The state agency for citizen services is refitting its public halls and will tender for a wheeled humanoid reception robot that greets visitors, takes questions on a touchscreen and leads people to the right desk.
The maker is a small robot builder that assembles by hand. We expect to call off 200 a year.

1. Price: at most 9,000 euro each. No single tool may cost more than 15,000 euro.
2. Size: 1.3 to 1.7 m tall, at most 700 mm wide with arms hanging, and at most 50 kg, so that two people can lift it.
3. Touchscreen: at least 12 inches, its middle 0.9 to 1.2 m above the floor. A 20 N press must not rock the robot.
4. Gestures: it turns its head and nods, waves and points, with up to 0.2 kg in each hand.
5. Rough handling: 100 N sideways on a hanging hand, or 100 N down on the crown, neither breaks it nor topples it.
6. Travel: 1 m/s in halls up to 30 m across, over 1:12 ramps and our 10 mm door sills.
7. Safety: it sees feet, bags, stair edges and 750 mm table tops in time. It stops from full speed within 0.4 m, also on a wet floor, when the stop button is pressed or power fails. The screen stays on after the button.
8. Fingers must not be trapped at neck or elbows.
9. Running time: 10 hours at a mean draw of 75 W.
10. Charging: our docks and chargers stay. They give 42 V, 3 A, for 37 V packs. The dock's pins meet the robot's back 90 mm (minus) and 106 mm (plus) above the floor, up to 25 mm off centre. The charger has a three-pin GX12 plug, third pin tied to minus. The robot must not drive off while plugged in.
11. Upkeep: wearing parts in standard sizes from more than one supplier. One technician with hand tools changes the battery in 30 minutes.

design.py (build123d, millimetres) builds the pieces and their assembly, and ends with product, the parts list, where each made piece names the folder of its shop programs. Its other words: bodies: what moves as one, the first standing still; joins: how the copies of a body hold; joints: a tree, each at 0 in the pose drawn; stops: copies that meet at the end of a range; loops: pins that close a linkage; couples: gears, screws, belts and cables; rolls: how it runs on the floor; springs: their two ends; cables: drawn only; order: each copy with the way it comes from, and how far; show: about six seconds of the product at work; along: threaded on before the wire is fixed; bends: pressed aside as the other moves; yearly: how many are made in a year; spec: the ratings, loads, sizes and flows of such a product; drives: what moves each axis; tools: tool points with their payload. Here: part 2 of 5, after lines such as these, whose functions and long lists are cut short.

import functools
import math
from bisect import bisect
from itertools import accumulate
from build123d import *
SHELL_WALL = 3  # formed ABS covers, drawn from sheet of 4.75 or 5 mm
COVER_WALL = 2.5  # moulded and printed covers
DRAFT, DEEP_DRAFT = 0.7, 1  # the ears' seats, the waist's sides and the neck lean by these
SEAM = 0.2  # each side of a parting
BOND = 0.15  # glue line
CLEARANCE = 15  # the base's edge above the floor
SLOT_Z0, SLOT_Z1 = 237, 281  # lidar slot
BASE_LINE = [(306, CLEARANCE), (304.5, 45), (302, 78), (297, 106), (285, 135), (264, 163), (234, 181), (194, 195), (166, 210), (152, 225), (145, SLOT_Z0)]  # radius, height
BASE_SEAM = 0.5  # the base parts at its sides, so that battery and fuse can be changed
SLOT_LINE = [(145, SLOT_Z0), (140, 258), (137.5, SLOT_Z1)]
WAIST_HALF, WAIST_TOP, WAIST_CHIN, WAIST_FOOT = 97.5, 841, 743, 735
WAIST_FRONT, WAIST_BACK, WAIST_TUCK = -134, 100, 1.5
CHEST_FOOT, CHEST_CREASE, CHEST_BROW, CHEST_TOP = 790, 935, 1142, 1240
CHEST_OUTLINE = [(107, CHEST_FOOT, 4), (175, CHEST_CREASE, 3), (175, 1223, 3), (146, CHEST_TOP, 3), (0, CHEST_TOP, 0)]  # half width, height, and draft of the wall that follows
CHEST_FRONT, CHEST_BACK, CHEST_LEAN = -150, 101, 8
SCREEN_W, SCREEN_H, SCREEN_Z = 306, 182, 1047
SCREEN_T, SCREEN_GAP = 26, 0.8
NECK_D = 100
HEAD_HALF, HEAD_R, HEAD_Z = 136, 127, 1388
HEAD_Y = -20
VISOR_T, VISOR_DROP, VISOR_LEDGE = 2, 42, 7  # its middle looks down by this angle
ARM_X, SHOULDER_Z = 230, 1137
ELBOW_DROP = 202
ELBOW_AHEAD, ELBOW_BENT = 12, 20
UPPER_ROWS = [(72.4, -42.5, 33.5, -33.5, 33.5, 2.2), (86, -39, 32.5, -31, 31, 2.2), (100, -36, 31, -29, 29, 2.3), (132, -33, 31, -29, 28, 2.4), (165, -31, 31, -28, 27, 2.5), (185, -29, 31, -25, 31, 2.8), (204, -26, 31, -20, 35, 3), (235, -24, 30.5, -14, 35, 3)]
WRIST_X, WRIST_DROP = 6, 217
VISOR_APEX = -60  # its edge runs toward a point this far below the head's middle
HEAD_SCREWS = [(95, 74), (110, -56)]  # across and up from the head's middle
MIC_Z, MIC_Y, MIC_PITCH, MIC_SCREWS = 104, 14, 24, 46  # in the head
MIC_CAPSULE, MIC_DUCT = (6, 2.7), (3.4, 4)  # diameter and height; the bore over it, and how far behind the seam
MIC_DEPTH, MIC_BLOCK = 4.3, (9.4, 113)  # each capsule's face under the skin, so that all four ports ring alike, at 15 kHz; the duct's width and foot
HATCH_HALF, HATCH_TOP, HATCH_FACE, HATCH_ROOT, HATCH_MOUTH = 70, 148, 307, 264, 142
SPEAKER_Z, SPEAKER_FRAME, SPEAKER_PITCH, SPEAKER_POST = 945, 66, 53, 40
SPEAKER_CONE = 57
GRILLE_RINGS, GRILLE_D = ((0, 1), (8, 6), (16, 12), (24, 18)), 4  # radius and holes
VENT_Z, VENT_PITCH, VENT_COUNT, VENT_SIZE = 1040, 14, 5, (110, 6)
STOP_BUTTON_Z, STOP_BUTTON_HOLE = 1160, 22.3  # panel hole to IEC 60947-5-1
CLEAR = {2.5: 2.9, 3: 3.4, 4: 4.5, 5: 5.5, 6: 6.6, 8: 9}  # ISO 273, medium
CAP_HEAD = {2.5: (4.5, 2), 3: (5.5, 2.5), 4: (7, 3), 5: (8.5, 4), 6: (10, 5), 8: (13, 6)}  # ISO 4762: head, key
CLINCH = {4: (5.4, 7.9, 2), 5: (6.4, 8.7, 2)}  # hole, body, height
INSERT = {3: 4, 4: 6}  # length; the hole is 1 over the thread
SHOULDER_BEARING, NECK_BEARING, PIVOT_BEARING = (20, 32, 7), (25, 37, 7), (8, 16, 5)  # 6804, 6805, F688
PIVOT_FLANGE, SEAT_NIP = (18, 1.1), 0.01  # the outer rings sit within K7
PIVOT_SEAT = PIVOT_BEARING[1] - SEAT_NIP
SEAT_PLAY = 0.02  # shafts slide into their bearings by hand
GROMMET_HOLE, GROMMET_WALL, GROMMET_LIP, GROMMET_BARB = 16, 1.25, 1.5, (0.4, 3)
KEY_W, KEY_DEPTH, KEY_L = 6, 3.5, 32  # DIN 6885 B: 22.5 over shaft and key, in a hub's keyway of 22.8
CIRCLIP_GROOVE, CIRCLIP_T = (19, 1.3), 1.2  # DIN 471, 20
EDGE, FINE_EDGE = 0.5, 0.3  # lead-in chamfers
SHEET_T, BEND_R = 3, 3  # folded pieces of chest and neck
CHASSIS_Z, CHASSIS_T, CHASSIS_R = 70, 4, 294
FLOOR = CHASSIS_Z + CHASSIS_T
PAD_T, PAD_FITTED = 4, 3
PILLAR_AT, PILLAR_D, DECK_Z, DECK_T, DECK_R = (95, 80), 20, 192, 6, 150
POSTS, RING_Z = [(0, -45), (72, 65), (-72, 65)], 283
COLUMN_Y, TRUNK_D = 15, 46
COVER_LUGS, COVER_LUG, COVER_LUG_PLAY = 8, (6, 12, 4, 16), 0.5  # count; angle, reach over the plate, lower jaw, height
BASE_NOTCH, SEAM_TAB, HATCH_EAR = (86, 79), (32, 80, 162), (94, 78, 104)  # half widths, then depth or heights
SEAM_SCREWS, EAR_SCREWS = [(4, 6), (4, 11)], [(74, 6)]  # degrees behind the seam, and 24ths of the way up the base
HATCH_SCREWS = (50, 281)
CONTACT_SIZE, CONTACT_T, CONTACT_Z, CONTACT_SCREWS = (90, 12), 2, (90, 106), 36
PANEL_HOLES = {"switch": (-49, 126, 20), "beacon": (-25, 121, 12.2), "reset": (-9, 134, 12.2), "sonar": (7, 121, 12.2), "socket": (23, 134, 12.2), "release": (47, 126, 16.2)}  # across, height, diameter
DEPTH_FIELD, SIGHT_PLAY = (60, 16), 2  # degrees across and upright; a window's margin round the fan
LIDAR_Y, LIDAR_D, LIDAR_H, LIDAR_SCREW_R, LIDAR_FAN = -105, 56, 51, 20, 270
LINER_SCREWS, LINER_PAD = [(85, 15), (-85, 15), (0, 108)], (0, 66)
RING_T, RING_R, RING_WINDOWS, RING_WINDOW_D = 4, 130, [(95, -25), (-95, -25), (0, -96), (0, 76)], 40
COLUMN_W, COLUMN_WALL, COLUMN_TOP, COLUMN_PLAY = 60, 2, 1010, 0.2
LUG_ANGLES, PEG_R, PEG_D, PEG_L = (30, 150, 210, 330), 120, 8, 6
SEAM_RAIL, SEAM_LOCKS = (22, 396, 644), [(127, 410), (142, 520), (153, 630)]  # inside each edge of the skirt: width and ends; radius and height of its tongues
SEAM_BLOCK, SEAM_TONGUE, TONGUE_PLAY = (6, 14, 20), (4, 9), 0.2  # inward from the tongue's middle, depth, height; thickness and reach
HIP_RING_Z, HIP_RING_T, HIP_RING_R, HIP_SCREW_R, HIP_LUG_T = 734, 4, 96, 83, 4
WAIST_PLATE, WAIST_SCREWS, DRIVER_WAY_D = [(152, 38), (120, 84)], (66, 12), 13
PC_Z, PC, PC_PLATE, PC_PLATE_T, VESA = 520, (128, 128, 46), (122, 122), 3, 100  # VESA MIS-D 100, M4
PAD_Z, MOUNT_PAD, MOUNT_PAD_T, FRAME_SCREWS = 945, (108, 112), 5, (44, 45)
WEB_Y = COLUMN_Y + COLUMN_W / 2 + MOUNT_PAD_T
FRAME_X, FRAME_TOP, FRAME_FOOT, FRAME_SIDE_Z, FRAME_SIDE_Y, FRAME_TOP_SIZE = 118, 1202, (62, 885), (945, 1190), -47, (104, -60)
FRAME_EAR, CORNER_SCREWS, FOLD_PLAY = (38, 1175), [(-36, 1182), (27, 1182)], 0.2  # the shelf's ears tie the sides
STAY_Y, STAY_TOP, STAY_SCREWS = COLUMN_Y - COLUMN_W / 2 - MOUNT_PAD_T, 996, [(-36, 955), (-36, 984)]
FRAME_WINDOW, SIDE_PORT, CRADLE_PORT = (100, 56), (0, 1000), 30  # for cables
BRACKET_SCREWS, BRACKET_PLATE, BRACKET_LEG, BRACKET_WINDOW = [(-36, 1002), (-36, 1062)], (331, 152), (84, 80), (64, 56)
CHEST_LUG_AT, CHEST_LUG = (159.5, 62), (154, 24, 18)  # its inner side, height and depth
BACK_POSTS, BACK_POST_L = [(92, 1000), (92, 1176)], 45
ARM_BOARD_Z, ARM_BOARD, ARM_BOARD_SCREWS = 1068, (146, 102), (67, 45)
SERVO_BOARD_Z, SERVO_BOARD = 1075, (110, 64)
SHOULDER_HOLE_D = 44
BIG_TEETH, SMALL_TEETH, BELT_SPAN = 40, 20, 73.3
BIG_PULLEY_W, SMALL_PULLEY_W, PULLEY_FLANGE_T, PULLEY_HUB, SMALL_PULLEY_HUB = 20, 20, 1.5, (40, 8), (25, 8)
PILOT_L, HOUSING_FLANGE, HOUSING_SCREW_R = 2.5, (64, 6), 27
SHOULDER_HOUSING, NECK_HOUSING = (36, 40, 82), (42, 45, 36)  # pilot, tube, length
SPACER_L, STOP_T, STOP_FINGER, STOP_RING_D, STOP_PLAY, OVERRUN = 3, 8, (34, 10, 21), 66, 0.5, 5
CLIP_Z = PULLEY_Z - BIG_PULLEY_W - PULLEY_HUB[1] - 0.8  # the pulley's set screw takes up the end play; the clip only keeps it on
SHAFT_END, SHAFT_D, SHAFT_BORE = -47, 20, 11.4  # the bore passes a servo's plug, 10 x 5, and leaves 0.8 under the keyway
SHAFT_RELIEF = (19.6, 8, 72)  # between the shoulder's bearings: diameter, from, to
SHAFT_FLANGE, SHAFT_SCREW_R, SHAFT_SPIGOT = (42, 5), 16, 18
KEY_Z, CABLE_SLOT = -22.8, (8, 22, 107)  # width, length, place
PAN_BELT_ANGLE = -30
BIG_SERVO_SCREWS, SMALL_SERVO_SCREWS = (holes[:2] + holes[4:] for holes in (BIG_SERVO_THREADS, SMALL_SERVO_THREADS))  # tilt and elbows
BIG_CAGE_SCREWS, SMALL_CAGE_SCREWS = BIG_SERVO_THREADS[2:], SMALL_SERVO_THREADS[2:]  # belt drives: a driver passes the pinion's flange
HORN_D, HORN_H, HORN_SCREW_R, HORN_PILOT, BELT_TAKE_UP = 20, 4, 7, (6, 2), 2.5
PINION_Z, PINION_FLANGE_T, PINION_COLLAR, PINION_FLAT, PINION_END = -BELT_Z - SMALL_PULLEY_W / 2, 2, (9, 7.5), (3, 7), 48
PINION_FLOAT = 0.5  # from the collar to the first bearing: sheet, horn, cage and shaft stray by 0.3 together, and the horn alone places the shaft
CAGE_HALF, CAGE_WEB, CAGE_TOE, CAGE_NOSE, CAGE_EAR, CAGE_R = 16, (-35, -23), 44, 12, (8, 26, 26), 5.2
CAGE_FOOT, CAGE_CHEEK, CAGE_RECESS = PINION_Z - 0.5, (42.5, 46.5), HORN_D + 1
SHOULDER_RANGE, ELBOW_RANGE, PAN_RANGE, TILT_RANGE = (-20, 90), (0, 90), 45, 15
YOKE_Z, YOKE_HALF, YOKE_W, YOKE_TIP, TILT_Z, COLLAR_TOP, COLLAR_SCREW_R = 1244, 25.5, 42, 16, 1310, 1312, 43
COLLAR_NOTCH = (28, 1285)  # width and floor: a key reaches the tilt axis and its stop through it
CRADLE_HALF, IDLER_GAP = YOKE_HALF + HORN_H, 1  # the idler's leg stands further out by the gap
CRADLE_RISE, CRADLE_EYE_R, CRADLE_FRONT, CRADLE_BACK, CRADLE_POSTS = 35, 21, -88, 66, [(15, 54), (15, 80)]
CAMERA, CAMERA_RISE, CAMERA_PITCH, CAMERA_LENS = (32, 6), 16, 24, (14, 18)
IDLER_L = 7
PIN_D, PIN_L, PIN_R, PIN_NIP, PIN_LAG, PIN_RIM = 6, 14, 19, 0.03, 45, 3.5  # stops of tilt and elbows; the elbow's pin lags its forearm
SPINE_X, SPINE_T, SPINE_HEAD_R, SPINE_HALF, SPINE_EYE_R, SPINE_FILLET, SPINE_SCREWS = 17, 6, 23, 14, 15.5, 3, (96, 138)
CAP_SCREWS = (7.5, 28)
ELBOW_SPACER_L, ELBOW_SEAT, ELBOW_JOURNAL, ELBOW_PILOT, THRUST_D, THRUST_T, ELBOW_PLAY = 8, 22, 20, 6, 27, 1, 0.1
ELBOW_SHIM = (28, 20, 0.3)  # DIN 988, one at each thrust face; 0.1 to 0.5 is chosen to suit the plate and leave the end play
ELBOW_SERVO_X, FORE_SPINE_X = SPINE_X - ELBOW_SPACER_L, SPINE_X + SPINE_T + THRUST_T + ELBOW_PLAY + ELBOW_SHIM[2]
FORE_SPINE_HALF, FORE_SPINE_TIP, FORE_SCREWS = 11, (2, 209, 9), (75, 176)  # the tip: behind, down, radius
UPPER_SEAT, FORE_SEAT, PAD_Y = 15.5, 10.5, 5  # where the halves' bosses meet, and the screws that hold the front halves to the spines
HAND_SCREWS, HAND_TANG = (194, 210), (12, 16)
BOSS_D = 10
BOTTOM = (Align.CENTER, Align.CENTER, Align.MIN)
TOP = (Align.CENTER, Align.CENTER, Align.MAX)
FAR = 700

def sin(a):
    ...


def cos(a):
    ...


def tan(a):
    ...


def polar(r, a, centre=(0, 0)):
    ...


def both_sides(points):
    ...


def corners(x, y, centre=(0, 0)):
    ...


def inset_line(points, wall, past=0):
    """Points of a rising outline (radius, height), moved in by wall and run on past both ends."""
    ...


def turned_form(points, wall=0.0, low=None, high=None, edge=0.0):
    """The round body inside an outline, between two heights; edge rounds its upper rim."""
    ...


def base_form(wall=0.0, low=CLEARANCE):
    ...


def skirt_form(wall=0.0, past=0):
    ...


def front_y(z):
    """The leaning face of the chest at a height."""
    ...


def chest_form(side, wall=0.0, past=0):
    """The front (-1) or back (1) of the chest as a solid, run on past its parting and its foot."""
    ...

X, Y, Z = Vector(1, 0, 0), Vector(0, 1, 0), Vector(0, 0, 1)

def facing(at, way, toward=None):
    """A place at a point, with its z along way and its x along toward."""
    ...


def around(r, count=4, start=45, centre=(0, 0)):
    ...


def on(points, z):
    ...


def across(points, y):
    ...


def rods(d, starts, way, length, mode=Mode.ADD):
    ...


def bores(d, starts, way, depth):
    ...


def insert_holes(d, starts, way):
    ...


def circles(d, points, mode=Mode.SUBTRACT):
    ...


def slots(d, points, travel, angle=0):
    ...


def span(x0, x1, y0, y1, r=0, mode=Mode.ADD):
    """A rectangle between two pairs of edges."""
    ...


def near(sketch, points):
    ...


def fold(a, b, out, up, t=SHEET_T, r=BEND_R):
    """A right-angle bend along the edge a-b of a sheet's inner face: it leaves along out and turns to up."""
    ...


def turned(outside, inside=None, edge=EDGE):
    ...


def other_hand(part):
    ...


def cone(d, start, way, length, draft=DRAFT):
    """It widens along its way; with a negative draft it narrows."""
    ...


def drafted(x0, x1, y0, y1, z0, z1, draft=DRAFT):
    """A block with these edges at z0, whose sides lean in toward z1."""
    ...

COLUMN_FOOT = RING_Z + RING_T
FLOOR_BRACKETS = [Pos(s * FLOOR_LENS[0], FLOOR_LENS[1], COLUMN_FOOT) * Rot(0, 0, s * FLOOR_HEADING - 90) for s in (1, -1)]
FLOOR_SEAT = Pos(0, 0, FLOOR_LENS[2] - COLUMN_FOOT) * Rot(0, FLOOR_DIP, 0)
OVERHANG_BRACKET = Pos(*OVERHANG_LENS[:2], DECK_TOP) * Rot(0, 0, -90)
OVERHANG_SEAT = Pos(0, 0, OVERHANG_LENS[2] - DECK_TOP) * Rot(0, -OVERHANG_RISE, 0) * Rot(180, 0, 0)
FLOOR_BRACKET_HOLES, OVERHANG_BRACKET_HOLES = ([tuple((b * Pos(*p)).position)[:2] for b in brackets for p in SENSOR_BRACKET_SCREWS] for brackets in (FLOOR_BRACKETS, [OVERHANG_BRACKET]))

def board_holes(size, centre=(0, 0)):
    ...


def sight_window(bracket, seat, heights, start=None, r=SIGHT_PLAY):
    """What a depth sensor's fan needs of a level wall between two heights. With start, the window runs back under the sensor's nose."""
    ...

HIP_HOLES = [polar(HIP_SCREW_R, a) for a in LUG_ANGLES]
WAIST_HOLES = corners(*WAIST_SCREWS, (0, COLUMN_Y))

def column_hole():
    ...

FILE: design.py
def make_foot_ring():
    with BuildPart() as ring:
        with BuildSketch():
            Circle(RING_R)
            circles(TRUNK_D, [(0, COLUMN_Y)])
            circles(RING_WINDOW_D, RING_WINDOWS)
            circles(CLEAR[8], POSTS)
            circles(CLEAR[4], LINER_SCREWS)
            add([sight_window(b, FLOOR_SEAT, (RING_Z, COLUMN_FOOT), -2 * SIGHT_PLAY) for b in FLOOR_BRACKETS], mode=Mode.SUBTRACT)
            circles(3, FLOOR_BRACKET_HOLES)
            circles(PEG_D + 0.6, [polar(PEG_R, a) for a in LUG_ANGLES])
        extrude(amount=RING_T)
    return ring.part


def make_hip_ring():
    with BuildPart() as ring:
        with BuildSketch():
            Circle(HIP_RING_R)
            column_hole()
            circles(RING_WINDOW_D, [(0, -55), (62, 0), (-62, 0)])
            circles(4, HIP_HOLES)
        extrude(amount=HIP_RING_T)
    return ring.part


def make_waist_plate():
    with BuildPart() as plate:
        with BuildSketch():
            with Locations((0, COLUMN_Y)):
                for size in WAIST_PLATE:  # its corners leave a driver's way to the skirt's screws
                    RectangleRounded(*size, 6)
            column_hole()
            circles(4, WAIST_HOLES)
        extrude(amount=HIP_RING_T)
    return plate.part


def make_computer_plate():
    with BuildPart() as plate:
        with BuildSketch():
            RectangleRounded(*PC_PLATE, 6)
            circles(CLEAR[4], corners(VESA / 2, VESA / 2))
        extrude(amount=PC_PLATE_T)
    return plate.part


def make_frame_pad():
    with BuildPart() as pad:
        with BuildSketch():
            RectangleRounded(*MOUNT_PAD, 6)
            circles(5, corners(*FRAME_SCREWS))
            circles(CLEAR[5], corners(SPEAKER_PITCH / 2, SPEAKER_PITCH / 2))  # room for the speaker's studs
        extrude(amount=MOUNT_PAD_T)
    return pad.part


# ================================================================ chest frame and belt drives
DRIVES = [facing((FRAME_X, 0, SHOULDER_Z), X, -Z), facing((-FRAME_X, 0, SHOULDER_Z), -X, -Z), Pos(0, 0, FRAME_TOP) * Rot(0, 0, PAN_BELT_ANGLE)]  # left, right, pan
SERVO_SEATS = [d * Pos(BELT_SPAN, 0, 0) * Rot(0, 0, a) * Rot(180, 0, 0) for d, a in zip(DRIVES, (0, 0, -PAN_BELT_ANGLE))]
COLLAR_HOLES = around(COLLAR_SCREW_R, 3, 30)
SPEAKER_HOLES = corners(SPEAKER_PITCH / 2, SPEAKER_PITCH / 2, (0, SPEAKER_Z))
ARM_BOARD_HOLES = corners(*ARM_BOARD_SCREWS, (0, ARM_BOARD_Z))
SCREEN = facing((0, front_y(SCREEN_Z), SCREEN_Z), (0, -cos(CHEST_LEAN), sin(CHEST_LEAN)), X)  # on the glass, z toward the guest
BRACKET = SCREEN * Pos(0, 0, -SCREEN_T)


def make_chest_frame():
    turn = BEND_R + SHEET_T
    side, top, root, reach = FRAME_X - turn, FRAME_TOP - turn, WEB_Y - BEND_R, FRAME_X + FOLD_PLAY - BEND_R
    low, high = FRAME_SIDE_Z
    with BuildPart() as frame:
        with BuildSketch(Plane.XZ.offset(-WEB_Y)):  # web
            right = [FRAME_FOOT, (side, low - 2 * turn), (side, top)]
            Polygon(*right, *[(-x, z) for x, z in right[::-1]], align=None)
            circles(CLEAR[5], corners(*FRAME_SCREWS, (0, PAD_Z)))
            circles(CLINCH[4][0], both_sides(BACK_POSTS))
            circles(3, SPEAKER_HOLES + ARM_BOARD_HOLES + board_holes(SERVO_BOARD, (0, SERVO_BOARD_Z)))
            with Locations((0, STOP_BUTTON_Z - 4)):  # for the stop button and the cables
                RectangleRounded(*FRAME_WINDOW, 6, mode=Mode.SUBTRACT)
        extrude(amount=-SHEET_T)
        for s in (1, -1):  # sides
            fold((s * side, WEB_Y, low), (s * side, WEB_Y, high), X * s, -Y)
            with BuildSketch(Plane.YZ.offset(s * (FRAME_X - SHEET_T / 2))) as wall:
                span(FRAME_SIDE_Y, root, low, high)
                fillet(wall.vertices().group_by(Axis.X)[0], 6)
                circles(CLINCH[4][0], BRACKET_SCREWS + CORNER_SCREWS)
                circles(CLEAR[4] + 0.5, STAY_SCREWS)
                circles(GROMMET_HOLE, [SIDE_PORT])
            extrude(amount=SHEET_T / 2, both=True)
        half, front = FRAME_TOP_SIZE
        fold((-half, WEB_Y, top), (half, WEB_Y, top), Z, -Y)
        with BuildSketch(Plane.XY.offset(FRAME_TOP)) as shelf:
            span(-half, half, front, root)
            fillet(shelf.vertices().group_by(Axis.Y)[0], 6)
            span(-reach, reach, FRAME_SIDE_Y, FRAME_EAR[0])
            circles(CLEAR[3], COLLAR_HOLES)
        extrude(amount=-SHEET_T)
        for s in (1, -1):  # ears
            fold((s * reach, FRAME_SIDE_Y, FRAME_TOP - SHEET_T), (s * reach, FRAME_EAR[0], FRAME_TOP - SHEET_T), X * s, -Z)
            with BuildSketch(Plane.YZ.offset(s * (reach + BEND_R + SHEET_T / 2))) as ear:
                span(FRAME_SIDE_Y, *FRAME_EAR, top)
                fillet(ear.vertices().group_by(Axis.Y)[0], 4)
                circles(CLEAR[4] + 0.5, CORNER_SCREWS)
            extrude(amount=SHEET_T / 2, both=True)
        for drive, seat, housing, screws, d in zip(DRIVES, SERVO_SEATS, (SHOULDER_HOUSING, SHOULDER_HOUSING, NECK_HOUSING), (BIG_CAGE_SCREWS, BIG_CAGE_SCREWS, SMALL_CAGE_SCREWS), (3, 3, 2.5)):
            with BuildSketch(Plane(drive)):  # seat of a bearing housing, and slots in which servo and pinion cage slide to tighten the belt
                Circle(housing[0] / 2 + 0.1)
                circles(CLEAR[4], around(HOUSING_SCREW_R), Mode.ADD)
                with Locations((BELT_SPAN, 0)):
                    SlotCenterToCenter(BELT_TAKE_UP, HORN_D + 1)
                with Locations(*[tuple((drive.inverse() * seat * Pos(*p)).position)[:2] for p in screws]):
                    SlotCenterToCenter(BELT_TAKE_UP, CLEAR[d])
            extrude(amount=-SHEET_T, mode=Mode.SUBTRACT)
    return frame.part


STAY_X = FRAME_X - FOLD_PLAY - 2 * SHEET_T  # inner faces of its flanges


def make_chest_stay():
    """Ties the frame's sides to the column's front, so that the torso stands on two plates edgewise and cannot pitch on its web."""
    root, low, face = STAY_X - BEND_R, FRAME_SIDE_Z[0], STAY_Y - SHEET_T
    with BuildPart() as stay:
        with BuildSketch(Plane.XZ.offset(-STAY_Y)):
            right = [(MOUNT_PAD[0] / 2, PAD_Z - MOUNT_PAD[1] / 2), (root, low - 2 * BEND_R), (root, STAY_TOP)]
            Polygon(*right, *[(-x, z) for x, z in right[::-1]], align=None)
            circles(CLEAR[5], corners(*FRAME_SCREWS, (0, PAD_Z)))
        extrude(amount=SHEET_T)
        for s in (1, -1):
            fold((s * root, face, low), (s * root, face, STAY_TOP), X * s, -Y)
            with BuildSketch(Plane.YZ.offset(s * (STAY_X + SHEET_T / 2))) as flange:
                span(FRAME_SIDE_Y, face - BEND_R, low, STAY_TOP)
                fillet(flange.vertices().group_by(Axis.X)[0], 4)
                circles(CLINCH[4][0], STAY_SCREWS)
            extrude(amount=SHEET_T / 2, both=True)
    return stay.part


def make_speaker_gasket():
    """Seals the speaker's rim to the grille."""
    with BuildPart() as gasket:
        with BuildSketch():
            Circle(SPEAKER_FRAME / 2)
            Circle(SPEAKER_CONE / 2, mode=Mode.SUBTRACT)
        extrude(amount=PAD_T)
    return gasket.part


def make_screen_bracket():
    """Carries the screen and the front shell, and ties the frame's sides together."""
    root, (leg_w, leg_l), (w, h) = FRAME_X + FOLD_PLAY - BEND_R, BRACKET_LEG, BRACKET_PLATE
    with BuildPart() as bracket:
        with BuildSketch():
            RectangleRounded(w, h, 4)
            for s in (1, -1):
                span(s * (root - SHEET_T), s * w, -leg_w / 2 - SHEET_T, leg_w / 2 + SHEET_T, 1, Mode.SUBTRACT)
            Rectangle(2 * root, leg_w)
            RectangleRounded(*BRACKET_WINDOW, 6, mode=Mode.SUBTRACT)
            circles(CLEAR[4], corners(VESA / 2, VESA / 2) + corners(*CHEST_LUG_AT))
        extrude(amount=-SHEET_T)
        for s in (1, -1):
            fold((s * root, -leg_w / 2, -SHEET_T), (s * root, leg_w / 2, -SHEET_T), X * s, -Z)
            with BuildSketch(Plane.YZ.offset(s * (root + BEND_R + SHEET_T / 2))) as leg:
                span(-leg_w / 2, leg_w / 2, -SHEET_T - BEND_R, -SHEET_T - BEND_R - leg_l)
                fillet(leg.vertices().group_by(Axis.Y)[0], 6)
                slots(CLEAR[4] + 0.5, [tuple((BRACKET.inverse() * Pos(0, y, z)).position)[1:] for y, z in BRACKET_SCREWS], 1.5, 90)
            extrude(amount=SHEET_T / 2, both=True)
    return bracket.part


def housing_steps(housing, bearing):
    (pilot, tube, length), (_, seat, width), (flange, t) = housing, bearing, HOUSING_FLANGE
    return [(pilot, -PILOT_L, 0), (flange, 0, t), (tube, t, length)], [(seat - SEAT_NIP, -PILOT_L, width - PILOT_L), (seat - 3, width - PILOT_L, length - width), (seat - SEAT_NIP, length - width, length)]


def bearing_housing(housing, bearing):
    with BuildPart() as part:
        turned(*housing_steps(housing, bearing))
        bores(CLEAR[4], on(around(HOUSING_SCREW_R), 0), Z, HOUSING_FLANGE[1])
    return part.part


def make_shoulder_housing():
    return bearing_housing(SHOULDER_HOUSING, SHOULDER_BEARING)


def make_neck_housing():
    return bearing_housing(NECK_HOUSING, NECK_BEARING)


SHOULDER_FACE, NECK_FACE = ARM_X + SPINE_X - FRAME_X, YOKE_Z - FRAME_TOP
SHOULDER_STEPS = [(SHAFT_D - SEAT_PLAY, SHAFT_END, SHOULDER_HOUSING[2]), (23.5, SHOULDER_HOUSING[2], SHOULDER_FACE - SHAFT_FLANGE[1]), (SHAFT_FLANGE[0], SHOULDER_FACE - SHAFT_FLANGE[1], SHOULDER_FACE), (SHAFT_SPIGOT, SHOULDER_FACE, SHOULDER_FACE + PILOT_L)]
SPINDLE_STEPS = [(SHAFT_D - SEAT_PLAY, SHAFT_END, 0.3 - PILOT_L), (NECK_BEARING[0] - SEAT_PLAY, 0.3 - PILOT_L, NECK_HOUSING[2]), (28.5, NECK_HOUSING[2], NECK_FACE - SHAFT_FLANGE[1]), (SHAFT_FLANGE[0], NECK_FACE - SHAFT_FLANGE[1], NECK_FACE), (SHAFT_SPIGOT, NECK_FACE, NECK_FACE + PILOT_L)]


def shaft_bore(steps):
    return [(SHAFT_BORE, steps[0][1], steps[-1][2])]


def hollow_shaft(steps, hole, start=45):
    turned(steps, shaft_bore(steps))
    with Locations((0, 0, CLIP_Z)):
        groove = Cylinder(SHAFT_D, CIRCLIP_GROOVE[1], align=TOP, mode=Mode.PRIVATE) - Cylinder(CIRCLIP_GROOVE[0] / 2, CIRCLIP_GROOVE[1], align=TOP, mode=Mode.PRIVATE)
    add(groove, mode=Mode.SUBTRACT)
    side_slot(KEY_W, KEY_L + KEY_W, KEY_Z, KEY_DEPTH)
    bores(hole, on(around(SHAFT_SCREW_R, start=start), steps[-2][1]), Z, SHAFT_FLANGE[1])


def side_slot(width, length, z, depth):
    with BuildSketch(Plane.YZ.offset(SHAFT_D / 2 - depth)) as slot:
        with Locations((0, z)):
            SlotOverall(length, width, rotation=90)
    extrude(slot.sketch, amount=SHAFT_D, mode=Mode.SUBTRACT)


def shaft_relief():
    """Its outline (radius, z), with a ramp at each end."""
    d, low, high = SHAFT_RELIEF
    return [(SHAFT_D / 2 + 0.2, low), (d / 2, low + 2), (d / 2, high - 2), (SHAFT_D / 2 + 0.2, high)]


def make_shoulder_shaft():
    with BuildPart() as shaft:
        hollow_shaft(SHOULDER_STEPS, CLEAR[4])
        with BuildSketch(Plane.XZ):
            Polygon(*shaft_relief()[::-1], align=None)
        revolve(axis=Axis.Z, mode=Mode.SUBTRACT)
        side_slot(*CABLE_SLOT, SHAFT_D / 2)  # the elbow's cable leaves here
    return shaft.part


def make_neck_spindle():
    with BuildPart() as spindle:
        hollow_shaft(SPINDLE_STEPS, 4, 45 - PAN_BELT_ANGLE)
    return spindle.part


SPACER_BORE = [(SHAFT_D + 0.1, 0, SPACER_L)]
SHOULDER_SPACER, NECK_SPACER = [(23.5, 0, SPACER_L)], [(28.5, 0, SPACER_L)]


def make_shoulder_spacer():
    with BuildPart() as spacer:
        turned(SHOULDER_SPACER, SPACER_BORE, FINE_EDGE)
    return spacer.part


def make_neck_spacer():
    with BuildPart() as spacer:
        turned(NECK_SPACER, SPACER_BORE, FINE_EDGE)
    return spacer.part


def stop_lobe(angle, reach):
    """It points away from the key when its angle is 0."""
    lobe = Circle(reach, mode=Mode.PRIVATE) & Rectangle(2 * reach, STOP_FINGER[1], align=(Align.MAX, Align.CENTER), mode=Mode.PRIVATE)
    return lobe.rotate(Axis.Z, angle)


def make_stop_finger():
    ring, _, reach = STOP_FINGER
    with BuildPart() as finger:
        with BuildSketch():
            Circle(ring / 2)
            add(stop_lobe(0, reach))
            Circle(SHAFT_D / 2 + 0.15, mode=Mode.SUBTRACT)
            span(0, SHAFT_D / 2 + KEY_W - KEY_DEPTH + 0.3, -KEY_W / 2 - 0.15, KEY_W / 2 + 0.15, mode=Mode.SUBTRACT)
        extrude(amount=STOP_T)
    return finger.part


def stop_ring(low, high):
    """The nut plate of a bearing housing; the stop finger swings in its window."""
    ring, _, reach = STOP_FINGER
    ends = (low - OVERRUN, high + OVERRUN)
    with BuildPart() as part:
        with BuildSketch():
            Circle(reach + STOP_PLAY)
            Polygon((0, 0), *(polar(STOP_RING_D, 180 + a) for a in (ends[0], sum(ends) / 2, ends[1])), align=None, mode=Mode.INTERSECT)
            add([stop_lobe(a, reach + STOP_PLAY) for a in ends])
            Circle(ring / 2 + STOP_PLAY)
        window = extrude(amount=STOP_T, mode=Mode.PRIVATE)
        Cylinder(STOP_RING_D / 2, STOP_T, align=BOTTOM)
        add(window, mode=Mode.SUBTRACT)
        bores(4, on(around(HOUSING_SCREW_R), 0), Z, STOP_T)
    return part.part


def make_shoulder_stop_ring():
    return stop_ring(*SHOULDER_RANGE)


def make_neck_stop_ring():
    return stop_ring(-PAN_RANGE, PAN_RANGE)


HORN_HOLES = around(HORN_SCREW_R)
PAN_CAGE_HOLES = [polar(y, PAN_BELT_ANGLE + 90, polar(x, PAN_BELT_ANGLE)) for x, y in SMALL_CAGE_SCREWS]
PINION_BEARING_Z = (PINION_COLLAR[1] + PINION_FLOAT, CAGE_CHEEK[1] + PIVOT_FLANGE[1])  # their flanges face away from each other
PINION_HUB_Z = PINION_Z + SMALL_PULLEY_W + SMALL_PULLEY_HUB[1] / 2
PINION_STEPS = [(HORN_PILOT[0] - 0.02, HORN_H - HORN_PILOT[1] + 0.5, HORN_H), (HORN_D, HORN_H, HORN_H + PINION_FLANGE_T), (PINION_COLLAR[0], HORN_H + PINION_FLANGE_T, PINION_COLLAR[1]), (PIVOT_BEARING[0] - SEAT_PLAY, PINION_COLLAR[1], PINION_END)]


def cage_outline():
    """Seen from the side. The web stands inside the belt's loop, so that the belt slips over the cage."""
    with BuildSketch() as outline:
        span(CAGE_WEB[0], CAGE_TOE, SHEET_T, CAGE_FOOT)
        span(CAGE_WEB[0], CAGE_NOSE, *CAGE_CHEEK)
        span(*CAGE_WEB, SHEET_T, CAGE_CHEEK[1])
        fillet(near(outline, [(CAGE_WEB[1], CAGE_FOOT), (CAGE_WEB[1], CAGE_CHEEK[0])]), CAGE_R)
    return outline.sketch


def make_pinion_cage():
    """One piece for both sizes of servo; the pan servo lies askew, and two of its screws pass the ear."""
    with BuildPart() as cage:
        extrude(Plane.XZ * cage_outline(), amount=CAGE_HALF, both=True)
        with BuildSketch(Plane.XY.offset(SHEET_T)):
            span(*CAGE_EAR[:2], 0, -CAGE_EAR[2])
        extrude(amount=CAGE_FOOT - SHEET_T)
        bores(PIVOT_SEAT, [(0, 0, 0)], Z, PINION_END)
        bores(CAGE_RECESS, [(0, 0, 0)], Z, PINION_BEARING_Z[0] + PIVOT_FLANGE[1])
        bores(CLEAR[3], on(BIG_CAGE_SCREWS, 0), Z, CAGE_FOOT)
        bores(CLEAR[2.5], on(PAN_CAGE_HOLES, 0), Z, CAGE_FOOT)
    return cage.part


def make_pinion_shaft():
    """A pilot centres it on the servo's horn; the pinion's set screws bear on two flats."""
    with BuildPart() as shaft:
        turned(PINION_STEPS, edge=FINE_EDGE)
        bores(CLEAR[2.5], on(HORN_HOLES, HORN_H), Z, PINION_FLANGE_T)
        with Locations((0, 0, PINION_HUB_Z)), PolarLocations(PINION_FLAT[0], 2, angular_range=180):
            Box(HORN_D, HORN_D, PINION_FLAT[1], align=(Align.MIN, Align.CENTER, Align.CENTER), mode=Mode.SUBTRACT)
    return shaft.part


# ================================================================ neck: both pieces lie about the tilt axis
TILT = Pos(0, 0, TILT_Z)
TILT_SERVO_HOLES = [(y, -along) for along, y in BIG_SERVO_SCREWS]
CAMERA_HOLES = [(s * CAMERA_PITCH / 2, CAMERA_RISE) for s in (1, -1)]


def stop_arc(half, width, mode=Mode.ADD, centre=(0, 0)):
    """Along the way of a stop, which swings to each side of straight down."""
    SlotArc(Edge.make_three_point_arc(*(polar(PIN_R, a - 90, centre) for a in (-half, 0, half))), width, mode=mode)


IDLER_STEPS, IDLER_BORE = [(PIVOT_BEARING[0] - 0.02, 0, IDLER_L)], [(5.2, 0, IDLER_L)]


def make_idler_sleeve():
    with BuildPart() as sleeve:
        turned(IDLER_STEPS, IDLER_BORE, FINE_EDGE)
    return sleeve.part


def make_tilt_yoke():
    foot, root = YOKE_Z - TILT_Z, YOKE_HALF - BEND_R
    with BuildPart() as yoke:
        with BuildSketch(Plane.XY.offset(foot)):
            Rectangle(2 * root, YOKE_W)
            Circle(SHAFT_SPIGOT / 2 + 0.125, mode=Mode.SUBTRACT)
            circles(CLEAR[4], around(SHAFT_SCREW_R))
        extrude(amount=SHEET_T)
        for s in (1, -1):
            fold((s * root, -YOKE_W / 2, foot + SHEET_T), (s * root, YOKE_W / 2, foot + SHEET_T), X * s, Z)
            with BuildSketch(Plane.YZ.offset(s * (YOKE_HALF + SHEET_T / 2))):
                span(-YOKE_W / 2, YOKE_W / 2, foot + SHEET_T + BEND_R, YOKE_TIP)
                if s > 0:  # servo
                    Circle(HORN_D / 2 + 0.5, mode=Mode.SUBTRACT)
                    circles(CLEAR[3], TILT_SERVO_HOLES)
                else:  # idler and stop screw
                    circles(CLINCH[5][0], [(0, 0), (0, -PIN_R)])
            extrude(amount=SHEET_T / 2, both=True)
    return yoke.part


def make_head_cradle():
    root, top, turn = CRADLE_HALF - BEND_R, CRADLE_RISE + SHEET_T, BEND_R + SHEET_T
    far = -root - IDLER_GAP
    with BuildPart() as cradle:
        with BuildSketch(Plane.XY.offset(CRADLE_RISE)):
            span(far, root, CRADLE_FRONT + turn, CRADLE_BACK - turn)
            circles(GROMMET_HOLE, [(0, CRADLE_PORT)])
        extrude(amount=SHEET_T)
        for s, x in ((1, root), (-1, far)):  # legs
            eye = HORN_D / 2 + 2 if s > 0 else CRADLE_EYE_R
            fold((x, -eye, CRADLE_RISE), (x, eye, CRADLE_RISE), X * s, -Z)
            with BuildSketch(Plane.YZ.offset(x + s * (BEND_R + SHEET_T / 2))):
                span(-eye, eye, 0, CRADLE_RISE - BEND_R)
                Circle(eye)
                if s > 0:
                    circles(CLEAR[2.5], HORN_HOLES)
                else:
                    stop_arc(TILT_RANGE + OVERRUN, CAP_HEAD[5][0] + 2 * PIN_RIM)
                    stop_arc(TILT_RANGE + OVERRUN, CAP_HEAD[5][0] + STOP_PLAY, Mode.SUBTRACT)
                    Circle(PIVOT_SEAT / 2, mode=Mode.SUBTRACT)
            extrude(amount=SHEET_T / 2, both=True)
        fold((far, CRADLE_FRONT + turn, CRADLE_RISE), (root, CRADLE_FRONT + turn, CRADLE_RISE), -Y, -Z)
        with BuildSketch(Plane.XZ.offset(-CRADLE_FRONT)) as nose:  # carries the camera
            span(far, root, CAMERA_RISE - 10, CRADLE_RISE - BEND_R)
            fillet(nose.vertices().group_by(Axis.Y)[0], 4)
            circles(CLEAR[3], CAMERA_HOLES)
            circles(10, [(0, CAMERA_RISE)])
        extrude(amount=-SHEET_T)
        fold((far, CRADLE_BACK - turn, top), (root, CRADLE_BACK - turn, top), Y, Z)
        with BuildSketch(Plane.XZ.offset(-CRADLE_BACK)) as tail:  # carries the head
            span(far, root, top + BEND_R, CRADLE_POSTS[-1][1] + 9)
            fillet(tail.vertices().group_by(Axis.Y)[-1], 4)
            circles(CLEAR[4], both_sides(CRADLE_POSTS))
        extrude(amount=SHEET_T)
    return cradle.part


# ================================================================ arm spines and elbows; both arms take the same
ELBOW_AT = (-ELBOW_AHEAD, -ELBOW_DROP)

def by_elbow(along, behind=0):
    """A point (y, z) of the upper arm, measured from the elbow up the line of its servo."""
    return ELBOW_AT[0] + along * sin(ELBOW_BENT) + behind * cos(ELBOW_BENT), ELBOW_AT[1] + along * cos(ELBOW_BENT) - behind * sin(ELBOW_BENT)


UPPER_BOSSES = [(-2, -d) for d in SPINE_SCREWS]
FORE_BOSSES = [(WRIST_X, -d) for d in FORE_SCREWS]
UPPER_PADS, FORE_PADS = ([(PAD_Y, -d) for d in screws] for screws in (SPINE_SCREWS, FORE_SCREWS))
HAND_HOLES = [(FORE_SPINE_TIP[0], -d) for d in HAND_SCREWS]
CAP_HOLES = [(s * CAP_SCREWS[0], -CAP_SCREWS[1]) for s in (1, -1)]
KNEE = ELBOW_AHEAD / sin(ELBOW_BENT)  # the spine turns forward this far above the elbow
PIN_AT = polar(PIN_R, PIN_LAG - 90)
PIN_SWING = (ELBOW_RANGE[1] - ELBOW_RANGE[0]) / 2 + OVERRUN


def taper(a, ra, b, rb):
    """Two circles and what lies between them."""
    way = math.degrees(math.atan2(b[1] - a[1], b[0] - a[0]))
    side = math.degrees(math.acos((ra - rb) / math.dist(a, b)))
    Polygon(polar(ra, way - side, a), polar(rb, way - side, b), polar(rb, way + side, b), polar(ra, way + side, a), align=None)
    circles(2 * ra, [a], Mode.ADD)
    circles(2 * rb, [b], Mode.ADD)


def elbow_eye(grow=0.0):
    """Round the bushes and the slot of the stop pin."""
    with BuildSketch() as eye:
        for s in (1, -1):
            taper(ELBOW_AT, SPINE_EYE_R + grow, polar(PIN_R, s * PIN_SWING - 90, ELBOW_AT), PIN_D / 2 + PIN_RIM + grow)
        stop_arc(PIN_SWING, PIN_D + 2 * (PIN_RIM + grow), centre=ELBOW_AT)
    return eye.sketch


def hollow_corners(outline):
    """The corners that have metal more than half way round them."""
    metal = lambda v: sum(10 for p in around(0.3, 36, 0, (v.X, v.Y)) if outline.face().is_inside(p))
    return [v for v in outline.vertices() if metal(v) > 190]


def make_upper_spine():
    with BuildPart() as spine:
        with BuildSketch(Plane.YZ) as outline:
            taper((0, 0), SPINE_HEAD_R, (0, -UPPER_ROWS[0][0]), SPINE_HALF)
            taper((0, 0), SPINE_HALF, by_elbow(KNEE), SPINE_HALF)
            taper(by_elbow(KNEE), SPINE_HALF, ELBOW_AT, SPINE_HALF)
            add(elbow_eye())
            fillet(hollow_corners(outline), SPINE_FILLET)
            stop_arc(PIN_SWING, PIN_D + STOP_PLAY, Mode.SUBTRACT, ELBOW_AT)
            Circle(SHAFT_SPIGOT / 2 + 0.15, mode=Mode.SUBTRACT)
            circles(4, around(SHAFT_SCREW_R))
            circles(CLEAR[3], CAP_HOLES)
            circles(CLEAR[4], UPPER_PADS)
            circles(CLEAR[2.5], [by_elbow(*p) for p in SMALL_SERVO_SCREWS])
            circles(ELBOW_SEAT, [ELBOW_AT])
        extrude(amount=SPINE_T)
    return spine.part


def make_forearm_spine():
    behind, down, r = FORE_SPINE_TIP
    with BuildPart() as spine:
        with BuildSketch(Plane.YZ) as outline:
            Circle(THRUST_D / 2)
            taper((0, 0), FORE_SPINE_HALF, (behind, -down), r)
            taper((0, 0), PIN_D / 2 + PIN_RIM + 0.5, PIN_AT, PIN_D / 2 + PIN_RIM + 0.5)
            fillet(hollow_corners(outline), SPINE_FILLET)
            circles(ELBOW_PILOT, [(0, 0)])
            circles(CLEAR[2.5], HORN_HOLES)
            circles(PIN_D - PIN_NIP, [PIN_AT])
            circles(CLEAR[4], FORE_PADS + HAND_HOLES)
        extrude(amount=SPINE_T)
    return spine.part


# The hub's flange and the forearm's spine bear on the flanges of two bushes, which take side loads off the servo
HUB_X = ELBOW_SERVO_X + HORN_H
HUB_FLANGE_T, HUB_SEAT = SPINE_X - THRUST_T - ELBOW_SHIM[2] - HUB_X, FORE_SPINE_X - HUB_X
HUB_STEPS = [(THRUST_D, 0, HUB_FLANGE_T), (ELBOW_JOURNAL - 0.06, HUB_FLANGE_T, HUB_SEAT), (ELBOW_PILOT - 0.03, HUB_SEAT, HUB_SEAT + SPINE_T / 2)]
ELBOW_BUSH_L = THRUST_T + SPINE_T / 2 - 0.4
ELBOW_BUSH_STEPS, ELBOW_BUSH_BORE = [(THRUST_D, 0, THRUST_T), (ELBOW_SEAT - 0.04, THRUST_T, ELBOW_BUSH_L)], [(ELBOW_JOURNAL, 0, ELBOW_BUSH_L)]


def make_elbow_hub():
    with BuildPart() as hub:
        turned(HUB_STEPS, edge=FINE_EDGE)
        bores(CLEAR[2.5], on(HORN_HOLES, 0), Z, HUB_SEAT)
    return hub.part


def make_elbow_bush():
    with BuildPart() as bush:
        turned(ELBOW_BUSH_STEPS, ELBOW_BUSH_BORE, FINE_EDGE)
    return bush.part


# ================================================================ covers of the body
LINER_PORTS = [((0, COLUMN_Y), TRUNK_D), *((p, PILLAR_D + 4) for p in POSTS)]
HATCH_GAP, HATCH_R = 1, 8
WAIST_GAP, WAIST_EDGE_R = 0.8, 3


def on_base(spots, wall=0.0):
    """Places at a depth under the base's skin, on the left and then on the right; their z points out."""
    skin, under = inset_line(BASE_LINE, wall), inset_line(BASE_LINE, wall + 1)
    spot = lambda line, s, a, k: Vector(s * line[k][0] * cos(a), line[k][0] * sin(a), line[k][1])
    return [facing(spot(skin, s, a, k), spot(skin, s, a, k) - spot(under, s, a, k)) for s in (1, -1) for a, k in spots]


def base_lining(t):
    return base_form(SHELL_WALL + BOND) - base_form(SHELL_WALL + BOND + t, CLEARANCE - 5)


def base_inserts(spots):
    for seat in map(Plane, spots):
        rods(BOSS_D + 1, [seat.origin - seat.z_dir], -seat.z_dir, INSERT[4] + 1)
        bores(5, [seat.origin + seat.z_dir], -seat.z_dir, INSERT[4] + 5)


def base_notch(side):
    """Open toward the seam, so that a half slides off past the lidar or the posts; the slot's liner covers it."""
    half, deep = BASE_NOTCH if side > 0 else (LIDAR_D / 2 + 1.5, LIDAR_D / 2 + 1.5 - LIDAR_Y)
    with BuildSketch() as notch:
        span(-half, half, -side * LIDAR_D / 2, side * deep, 12 if side > 0 else half - 0.5)
    return notch.sketch


def hatch_opening():
    with BuildSketch(Plane.XZ) as opening:
        span(-HATCH_HALF - HATCH_GAP, HATCH_HALF + HATCH_GAP, FLOOR - 2 * HATCH_GAP, HATCH_TOP + HATCH_GAP, 4.2)
    return opening.sketch


def base_half(side):
    add(base_form())
    add(base_form(SHELL_WALL, CLEARANCE - 5), mode=Mode.SUBTRACT)
    split(bisect_by=Plane((0, side * BASE_SEAM, 0), z_dir=Y * side), keep=Keep.TOP)
    extrude(Plane.XY.offset(SLOT_Z0) * base_notch(side), amount=-2 * SHELL_WALL, mode=Mode.SUBTRACT)


def overhang_window():
    """In the base's top, deep in the slot"""
    return sight_window(OVERHANG_BRACKET, OVERHANG_SEAT, (SLOT_Z0 - SHELL_WALL, SLOT_Z0), r=3.2)


def make_base_front():
    with BuildPart() as cover:
        base_half(-1)
        extrude(Plane.XY.offset(SLOT_Z0) * overhang_window(), amount=-2 * SHELL_WALL, mode=Mode.SUBTRACT)
    return cover.part


def make_base_back():
    with BuildPart() as cover:
        base_half(1)
        extrude(hatch_opening(), amount=-HATCH_FACE, mode=Mode.SUBTRACT)
        for seat in map(Plane, on_base(SEAM_SCREWS + EAR_SCREWS, -1)):
            bores(CLEAR[5], [seat.origin], -seat.z_dir, 2 * SHELL_WALL)
    return cover.part


def make_cover_lug():
    """A fork that is bonded inside the base cover and slides onto the chassis plate's rim."""
    (angle, reach, jaw, high), under, root = COVER_LUG, CHASSIS_Z - COVER_LUG_PLAY, CHASSIS_R + COVER_LUG_PLAY
    tip, back = CHASSIS_R - reach, BASE_LINE[0][0]
    with BuildPart() as lug:
        with BuildSketch(Plane.XZ.rotated((0, 0, -angle / 2))):
            Polygon((tip, under - jaw), (back, under - jaw), (back, FLOOR + high), (root, FLOOR + high), (tip, FLOOR + jaw), (tip, FLOOR + 1.5), (tip + 4, FLOOR), (root, FLOOR), (root, under), (tip + 4, under), (tip, under - 1.5), align=None)
        revolve(axis=Axis.Z, revolution_arc=angle)
        add(base_form(SHELL_WALL + BOND), mode=Mode.INTERSECT)
    return lug.part


@functools.cache
def make_left_seam_tab():
    """Bonded inside the base's front; the back is screwed to it."""
    half, low, high = SEAM_TAB
    with BuildPart() as tab:
        add(base_lining(SHELL_WALL))
        with Locations((0, 0, low)):
            Box(FAR, 2 * half, high - low, align=(Align.MIN, Align.CENTER, Align.MIN), mode=Mode.INTERSECT)
        base_inserts(on_base(SEAM_SCREWS, SHELL_WALL + BOND)[:len(SEAM_SCREWS)])
    return tab.part


def make_right_seam_tab():
    return other_hand(make_left_seam_tab())


def hatch_outline(grow=0.0):
    """Seen from above, on its floor."""
    with BuildSketch(Plane.XY.offset(FLOOR - grow)) as outline:
        span(-HATCH_HALF - grow, HATCH_HALF + grow, HATCH_ROOT - grow, HATCH_FACE + grow, HATCH_R + grow)
    return outline.sketch


CONTACT_HOLES = both_sides([(CONTACT_SCREWS, z) for z in CONTACT_Z])


def make_rear_hatch():
    """Carries the main switch, the brake release, the reset button, the charge socket, the dock contacts and the two sensors that look backward."""
    with BuildPart() as hatch:
        extrude(hatch_outline(), amount=HATCH_TOP - FLOOR)
        fillet(hatch.faces().sort_by(Axis.Z)[-1].edges(), 3)
        half, low, high = HATCH_EAR  # the base's back is screwed to these ears
        add(base_lining(2 * SHELL_WALL) & Solid.make_box(2 * half, FAR, high - low, Plane((-half, 0, low))))
        base_inserts(on_base(EAR_SCREWS, SHELL_WALL + BOND))
        extrude(hatch_outline(-COVER_WALL), amount=HATCH_TOP - FLOOR - 2 * COVER_WALL, mode=Mode.SUBTRACT)
        with BuildSketch(Plane.XZ.offset(-HATCH_ROOT)):  # open toward the chassis
            span(HATCH_R - HATCH_HALF, HATCH_HALF - HATCH_R, FLOOR + COVER_WALL, HATCH_MOUTH)
        extrude(amount=-COVER_WALL, mode=Mode.SUBTRACT)
        rods(BOSS_D + 2, on(both_sides([HATCH_SCREWS]), FLOOR), Z, 11)
        insert_holes(4, on(both_sides([HATCH_SCREWS]), FLOOR), Z)
        rods(BOSS_D, across(CONTACT_HOLES, HATCH_FACE - 1), -Y, 5)
        bores(4, across(CONTACT_HOLES, HATCH_FACE), -Y, 8)
        bores(4, across([(0, z) for z in CONTACT_Z], HATCH_FACE), -Y, 8)  # their leads
        for x, z, d in PANEL_HOLES.values():
            bores(d, [(x, HATCH_FACE, z)], -Y, 8)
    return hatch.part


LINER_FOOT, LINER_CEILING, LINER_BOSS = SLOT_Z0 + 1, SLOT_Z1 - COVER_WALL, 12
LINER_FILLET, LINER_CORNER_R = COVER_WALL / 2, 2  # inside corners at the ceiling, and upright ones; the rim's outer edges lie on the mould's parting


def upright_edges(shape):
    return [e for e in shape.edges() if abs((e % 0.5).Z) > 0.9]


def blind_sector(wall, draft, top=LINER_CEILING):
    """What lies behind the lidar's fan, by wall at the slot's ceiling, and by more or less toward its floor."""
    blind, plans = (360 - LIDAR_FAN) / 2, []
    for z in (SLOT_Z0 - 1, top):
        back = wall + (LINER_CEILING - z) * tan(draft)
        apex = LIDAR_Y + (back + 1) / sin(blind)
        with BuildSketch(Plane.XY.offset(z), mode=Mode.PRIVATE) as plan:
            Polygon((0, apex), (FAR * sin(blind), apex + FAR * cos(blind)), (-FAR * sin(blind), apex + FAR * cos(blind)), align=None)
        plans.append(plan.sketch.wire())
    sector = (Solid.make_loft(plans, True) - cone(LIDAR_D + 4 + 2 * back, (0, LIDAR_Y, top), -Z, top - SLOT_Z0 + 1, draft)).solid()
    noses = [e for e in upright_edges(sector) if e.center().Y < 0]  # on both sides of the lidar's niche
    return sector.fillet(LINER_CORNER_R + COVER_WALL - wall, noses)


def make_slot_liner():
    """The grey wall behind the lidar, which leaves its fan free, and the slot's ceiling."""
    level = lambda shape, z: shape.faces().filter_by(Plane.XY).filter_by_position(Axis.Z, z - 0.01, z + 0.01)[0]
    with BuildPart() as liner:
        add([blind_sector(0, DRAFT), Solid.make_cylinder(FAR, 10, Plane.XY.offset(LINER_CEILING))])
        fillet(level(liner, LINER_CEILING).inner_wires()[0].edges(), LINER_FILLET)
        add(turned_form(SLOT_LINE, 0, LINER_FOOT), mode=Mode.INTERSECT)
        room = (turned_form(SLOT_LINE, COVER_WALL, SLOT_Z0 - 1) & blind_sector(COVER_WALL, -DRAFT)).solid()
        room = room.fillet(LINER_CORNER_R, [e for e in upright_edges(room) if e.center().Y > 0])
        add(room.fillet(LINER_FILLET, level(room, LINER_CEILING).edges()), mode=Mode.SUBTRACT)
        add([cone(BOSS_D, p, -Z, LINER_BOSS - 3, -DRAFT) for p in on(LINER_SCREWS, RING_Z - 3)])
        fillet(liner.edges(Select.LAST).filter_by(GeomType.CIRCLE).group_by(Axis.Z)[-1], LINER_FILLET)
        rods(BOSS_D, on(LINER_SCREWS, RING_Z), -Z, 3)
        rods(5, on([LINER_PAD], RING_Z), -Z, 3)  # the sprue's seat, in a window of the foot ring
        fillet([w.edge() for w in level(liner, SLOT_Z1).inner_wires()], LINER_FILLET)
        insert_holes(4, on(LINER_SCREWS, RING_Z), -Z)
        for place, d in LINER_PORTS:
            bores(d, on([place], LINER_CEILING), Z, COVER_WALL)
        with BuildSketch(Plane.XY.offset(LINER_CEILING)):
            add([sight_window(b, FLOOR_SEAT, (LINER_CEILING, SLOT_Z1)) for b in FLOOR_BRACKETS])
        extrude(amount=COVER_WALL, mode=Mode.SUBTRACT)
    return liner.part


def make_skirt_half():
    with BuildPart() as skirt:
        add(skirt_form())
        add(skirt_form(SHELL_WALL, 2), mode=Mode.SUBTRACT)
        split(bisect_by=Plane.XZ.offset(SEAM), keep=Keep.TOP)
    return skirt.part


def seam_rail(side):
    """Bonded along one edge of a skirt half. Tongues and grooves stand upright, so that the half can drop on to its pegs while they are engaged."""
    (width, low, high), (inward, depth, tall) = SEAM_RAIL, SEAM_BLOCK
    with BuildPart() as rail:
        with Locations((side * FAR / 2, -SEAM, low)):
            Box(FAR, width, high - low, align=(Align.CENTER, Align.MAX, Align.MIN))
        add(skirt_form(2 * SHELL_WALL + BOND), mode=Mode.SUBTRACT)
        with Locations(*[(side * r, -SEAM, z) for r, z in SEAM_LOCKS]), Locations((side * (width - inward) / 2, 0, 0)):
            Box(width + inward, depth, tall, align=(Align.CENTER, Align.MAX, Align.CENTER))
        add(skirt_form(SHELL_WALL + BOND), mode=Mode.INTERSECT)
    return rail.part


def make_skirt_tongue_rail():
    t, reach = SEAM_TONGUE
    with BuildPart() as rail:
        add(seam_rail(1))
        for r, z in SEAM_LOCKS:
            with BuildSketch(Plane.XY.offset(z)) as tongue:
                span(r - t / 2, r + t / 2, -SEAM, reach)
                chamfer(tongue.vertices().group_by(Axis.Y)[-1], t / 3)
            extrude(amount=SEAM_BLOCK[2] / 2, both=True)
    return rail.part


def make_skirt_groove_rail():
    t, reach = SEAM_TONGUE
    with BuildPart() as rail:
        add(seam_rail(-1))
        with Locations(*[(-r, 0, z) for r, z in SEAM_LOCKS]):
            Box(t + 2 * TONGUE_PLAY, 2 * reach + 2, SEAM_BLOCK[2], mode=Mode.SUBTRACT)
    return rail.part


def make_skirt_foot_lug():
    """Bonded inside the skirt; its peg drops into the foot ring."""
    with BuildPart() as lug:
        with BuildSketch(Plane.XY.offset(COLUMN_FOOT + SEAM)):
            span(PEG_R - 8, PEG_R + 30, -14, 14, 4)
        extrude(amount=24)
        with Locations((PEG_R - 21, 0, COLUMN_FOOT + 6)):
            Box(60, 40, 30, align=BOTTOM, mode=Mode.SUBTRACT)
        add(skirt_form(SHELL_WALL + BOND), mode=Mode.INTERSECT)
        with Locations((PEG_R, 0, COLUMN_FOOT + SEAM)):
            Cylinder(PEG_D / 2, PEG_L - 1, align=TOP)
        chamfer(lug.edges().group_by(Axis.Z)[0], 1)
    return lug.part


def make_skirt_hip_lug():
    """Bonded under the skirt's shoulder; it is screwed to the hip ring through the skirt's mouth."""
    seat = HIP_RING_Z + HIP_RING_T
    with BuildPart() as lug:
        with BuildSketch(Plane.XY.offset(seat)):
            span(HIP_SCREW_R - 8, HIP_SCREW_R + 35, -13, 13, 4)
        extrude(amount=20)
        with Locations((HIP_SCREW_R - 14, 0, seat + HIP_LUG_T)):
            Box(60, 40, 30, align=BOTTOM, mode=Mode.SUBTRACT)
        add(skirt_form(SHELL_WALL + BOND), mode=Mode.INTERSECT)
        bores(CLEAR[5], [(HIP_SCREW_R, 0, seat)], Z, 10)
    return lug.part


def waist_form(wall=0.0):
    """It has its full width at the chest's foot."""
    low = WAIST_FOOT - 5
    half = WAIST_HALF - wall + (CHEST_FOOT - low) * tan(DEEP_DRAFT)
    block = drafted(-half, half, WAIST_FRONT + wall, WAIST_BACK - wall, low, WAIST_TOP - wall, DEEP_DRAFT)
    return block.fillet(WAIST_EDGE_R - 0.8 * wall, [e for e in block.edges() if e.center().Z > WAIST_FOOT])


def under_waist(rise=0.0):
    """All that lies below the waist cover's lower edge, which is bevelled in front."""
    edge = [(-FAR, WAIST_CHIN), (WAIST_FRONT, WAIST_CHIN), (WAIST_FRONT + WAIST_TUCK, WAIST_FOOT), (FAR, WAIST_FOOT), (FAR, 0), (-FAR, 0)]
    return Solid.extrude(Face(Wire.make_polygon([(-FAR / 2, y + rise, z + rise) for y, z in edge])), X * FAR)


def make_waist_cover():
    with BuildPart() as waist:
        add(waist_form())
        add([waist_form(COVER_WALL), under_waist(), skirt_form(-WAIST_GAP, 3)], mode=Mode.SUBTRACT)
        with Locations((0, COLUMN_Y, WAIST_TOP)):  # passes over the column's head
            Box(MOUNT_PAD[0] + 3, COLUMN_W + 2 * MOUNT_PAD_T + 3, 4 * COVER_WALL, mode=Mode.SUBTRACT)
        bores(CLEAR[5], on(WAIST_HOLES, WAIST_TOP), -Z, 2 * COVER_WALL)
        bores(DRIVER_WAY_D, on(HIP_HOLES, WAIST_TOP), -Z, 2 * COVER_WALL)  # a driver reaches the skirt's screws through these
    return waist.part


def waist_notch():
    with BuildSketch() as notch:
        span(-WAIST_HALF - WAIST_GAP, WAIST_HALF + WAIST_GAP, CHEST_FOOT - 20, WAIST_TOP + WAIST_GAP, WAIST_EDGE_R + 1.2)
    return notch.sketch


def screen_window():
    with BuildSketch() as window:
        RectangleRounded(SCREEN_W + 2 * SCREEN_GAP, SCREEN_H + 2 * SCREEN_GAP, 3.2)
    return window.sketch


def chest_shell(side):
    add(chest_form(side))
    add(chest_form(side, SHELL_WALL, 5), mode=Mode.SUBTRACT)
    extrude(Plane.XZ * waist_notch(), amount=FAR / 2, both=True, mode=Mode.SUBTRACT)
    bores(NECK_D + 2, [(0, 0, CHEST_TOP + 1)], -Z, 20)
    bores(SHOULDER_HOLE_D, [(-FAR / 2, 0, SHOULDER_Z)], X, FAR)


def make_chest_front():
    with BuildPart() as shell:
        chest_shell(-1)
        extrude(Plane(SCREEN) * screen_window(), amount=2 * SHELL_WALL, both=True, mode=Mode.SUBTRACT)
    return shell.part


GRILLE = [p for r, count in GRILLE_RINGS for p in around(r, count, 0, (0, SPEAKER_Z))]
VENTS = [(0, VENT_Z + k * VENT_PITCH) for k in range(VENT_COUNT)]


def make_chest_back():
    with BuildPart() as shell:
        chest_shell(1)
        with BuildSketch(Plane.XZ.offset(-CHEST_BACK)):
            circles(GRILLE_D, GRILLE, Mode.ADD)
            circles(CLEAR[5], both_sides(BACK_POSTS), Mode.ADD)
            circles(STOP_BUTTON_HOLE, [(0, STOP_BUTTON_Z)], Mode.ADD)
            with Locations(*VENTS):
                SlotOverall(*VENT_SIZE)
        extrude(amount=2 * SHELL_WALL, both=True, mode=Mode.SUBTRACT)
    return shell.part


def chest_lug(v):
    """Bonded to the front shell's side wall, beside the screen; it lies about its screw."""
    inner, high, deep = CHEST_LUG
    with BuildPart() as lug:
        with BuildSketch():
            span(inner - CHEST_LUG_AT[0], 20, -high / 2, high / 2)
        extrude(amount=deep)
        x, z, draft = CHEST_OUTLINE[1]
        out = Vector(cos(draft), -sin(draft), 0)
        wall = Plane(Vector(x, 0, z) - out * (SHELL_WALL + BOND), z_dir=out)
        split(bisect_by=Plane((BRACKET * Pos(CHEST_LUG_AT[0], v)).inverse() * wall.location), keep=Keep.BOTTOM)
        insert_holes(4, [(0, 0, 0)], Z)
    return lug.part


def make_left_upper_chest_lug():
    return chest_lug(CHEST_LUG_AT[1])


def make_left_lower_chest_lug():
    return chest_lug(-CHEST_LUG_AT[1])


def make_right_upper_chest_lug():
    return other_hand(make_left_upper_chest_lug())


def make_right_lower_chest_lug():
    return other_hand(make_left_lower_chest_lug())


COLLAR_H = COLLAR_TOP - FRAME_TOP


def collar_form(wall=0.0, foot=0.0):
    """It has the neck's diameter where it comes out of the chest."""
    return cone(NECK_D - 2 * wall - 2 * (CHEST_TOP - FRAME_TOP - foot) * tan(DEEP_DRAFT), (0, 0, foot), Z, COLLAR_H - foot, DEEP_DRAFT)


def collar_notch(grow=0.0):
    half = COLLAR_NOTCH[0] / 2 + grow
    return drafted(-FAR / 2, FAR / 2, -half - 3, half + 3, COLLAR_H + 10, COLLAR_NOTCH[1] - FRAME_TOP - grow, 5)


def make_neck_collar():
    with BuildPart() as collar:
        add(collar_form())
        add([collar_form(COVER_WALL), collar_notch()], mode=Mode.SUBTRACT)
        add([cone(BOSS_D, p, Z, 9.5, -DRAFT) for p in on(COLLAR_HOLES, 0)])
        insert_holes(3, on(COLLAR_HOLES, 0), Z)
    return collar.part


# ================================================================ head, about its middle
HEAD = Pos(0, HEAD_Y, HEAD_Z)
VISOR = Rot(90 + VISOR_DROP, 0, 0)  # its z runs out through the visor's middle
HEAD_HOLES = both_sides(HEAD_SCREWS)
HEAD_POSTS = both_sides([(x, TILT_Z + z - HEAD_Z) for x, z in CRADLE_POSTS])
MIC_HOLES = both_sides([(MIC_SCREWS, MIC_Z)])
MIC_XS = [(k - 1.5) * MIC_PITCH for k in range(4)]
MIC_FACES = [(x, MIC_DUCT[1], HEAD_R * math.sqrt(1 - (x / HEAD_HALF) ** 2) - MIC_DEPTH) for x in MIC_XS]


VISOR_EYE = Vector(0, VISOR_APEX * cos(VISOR_DROP), -VISOR_APEX * sin(VISOR_DROP))
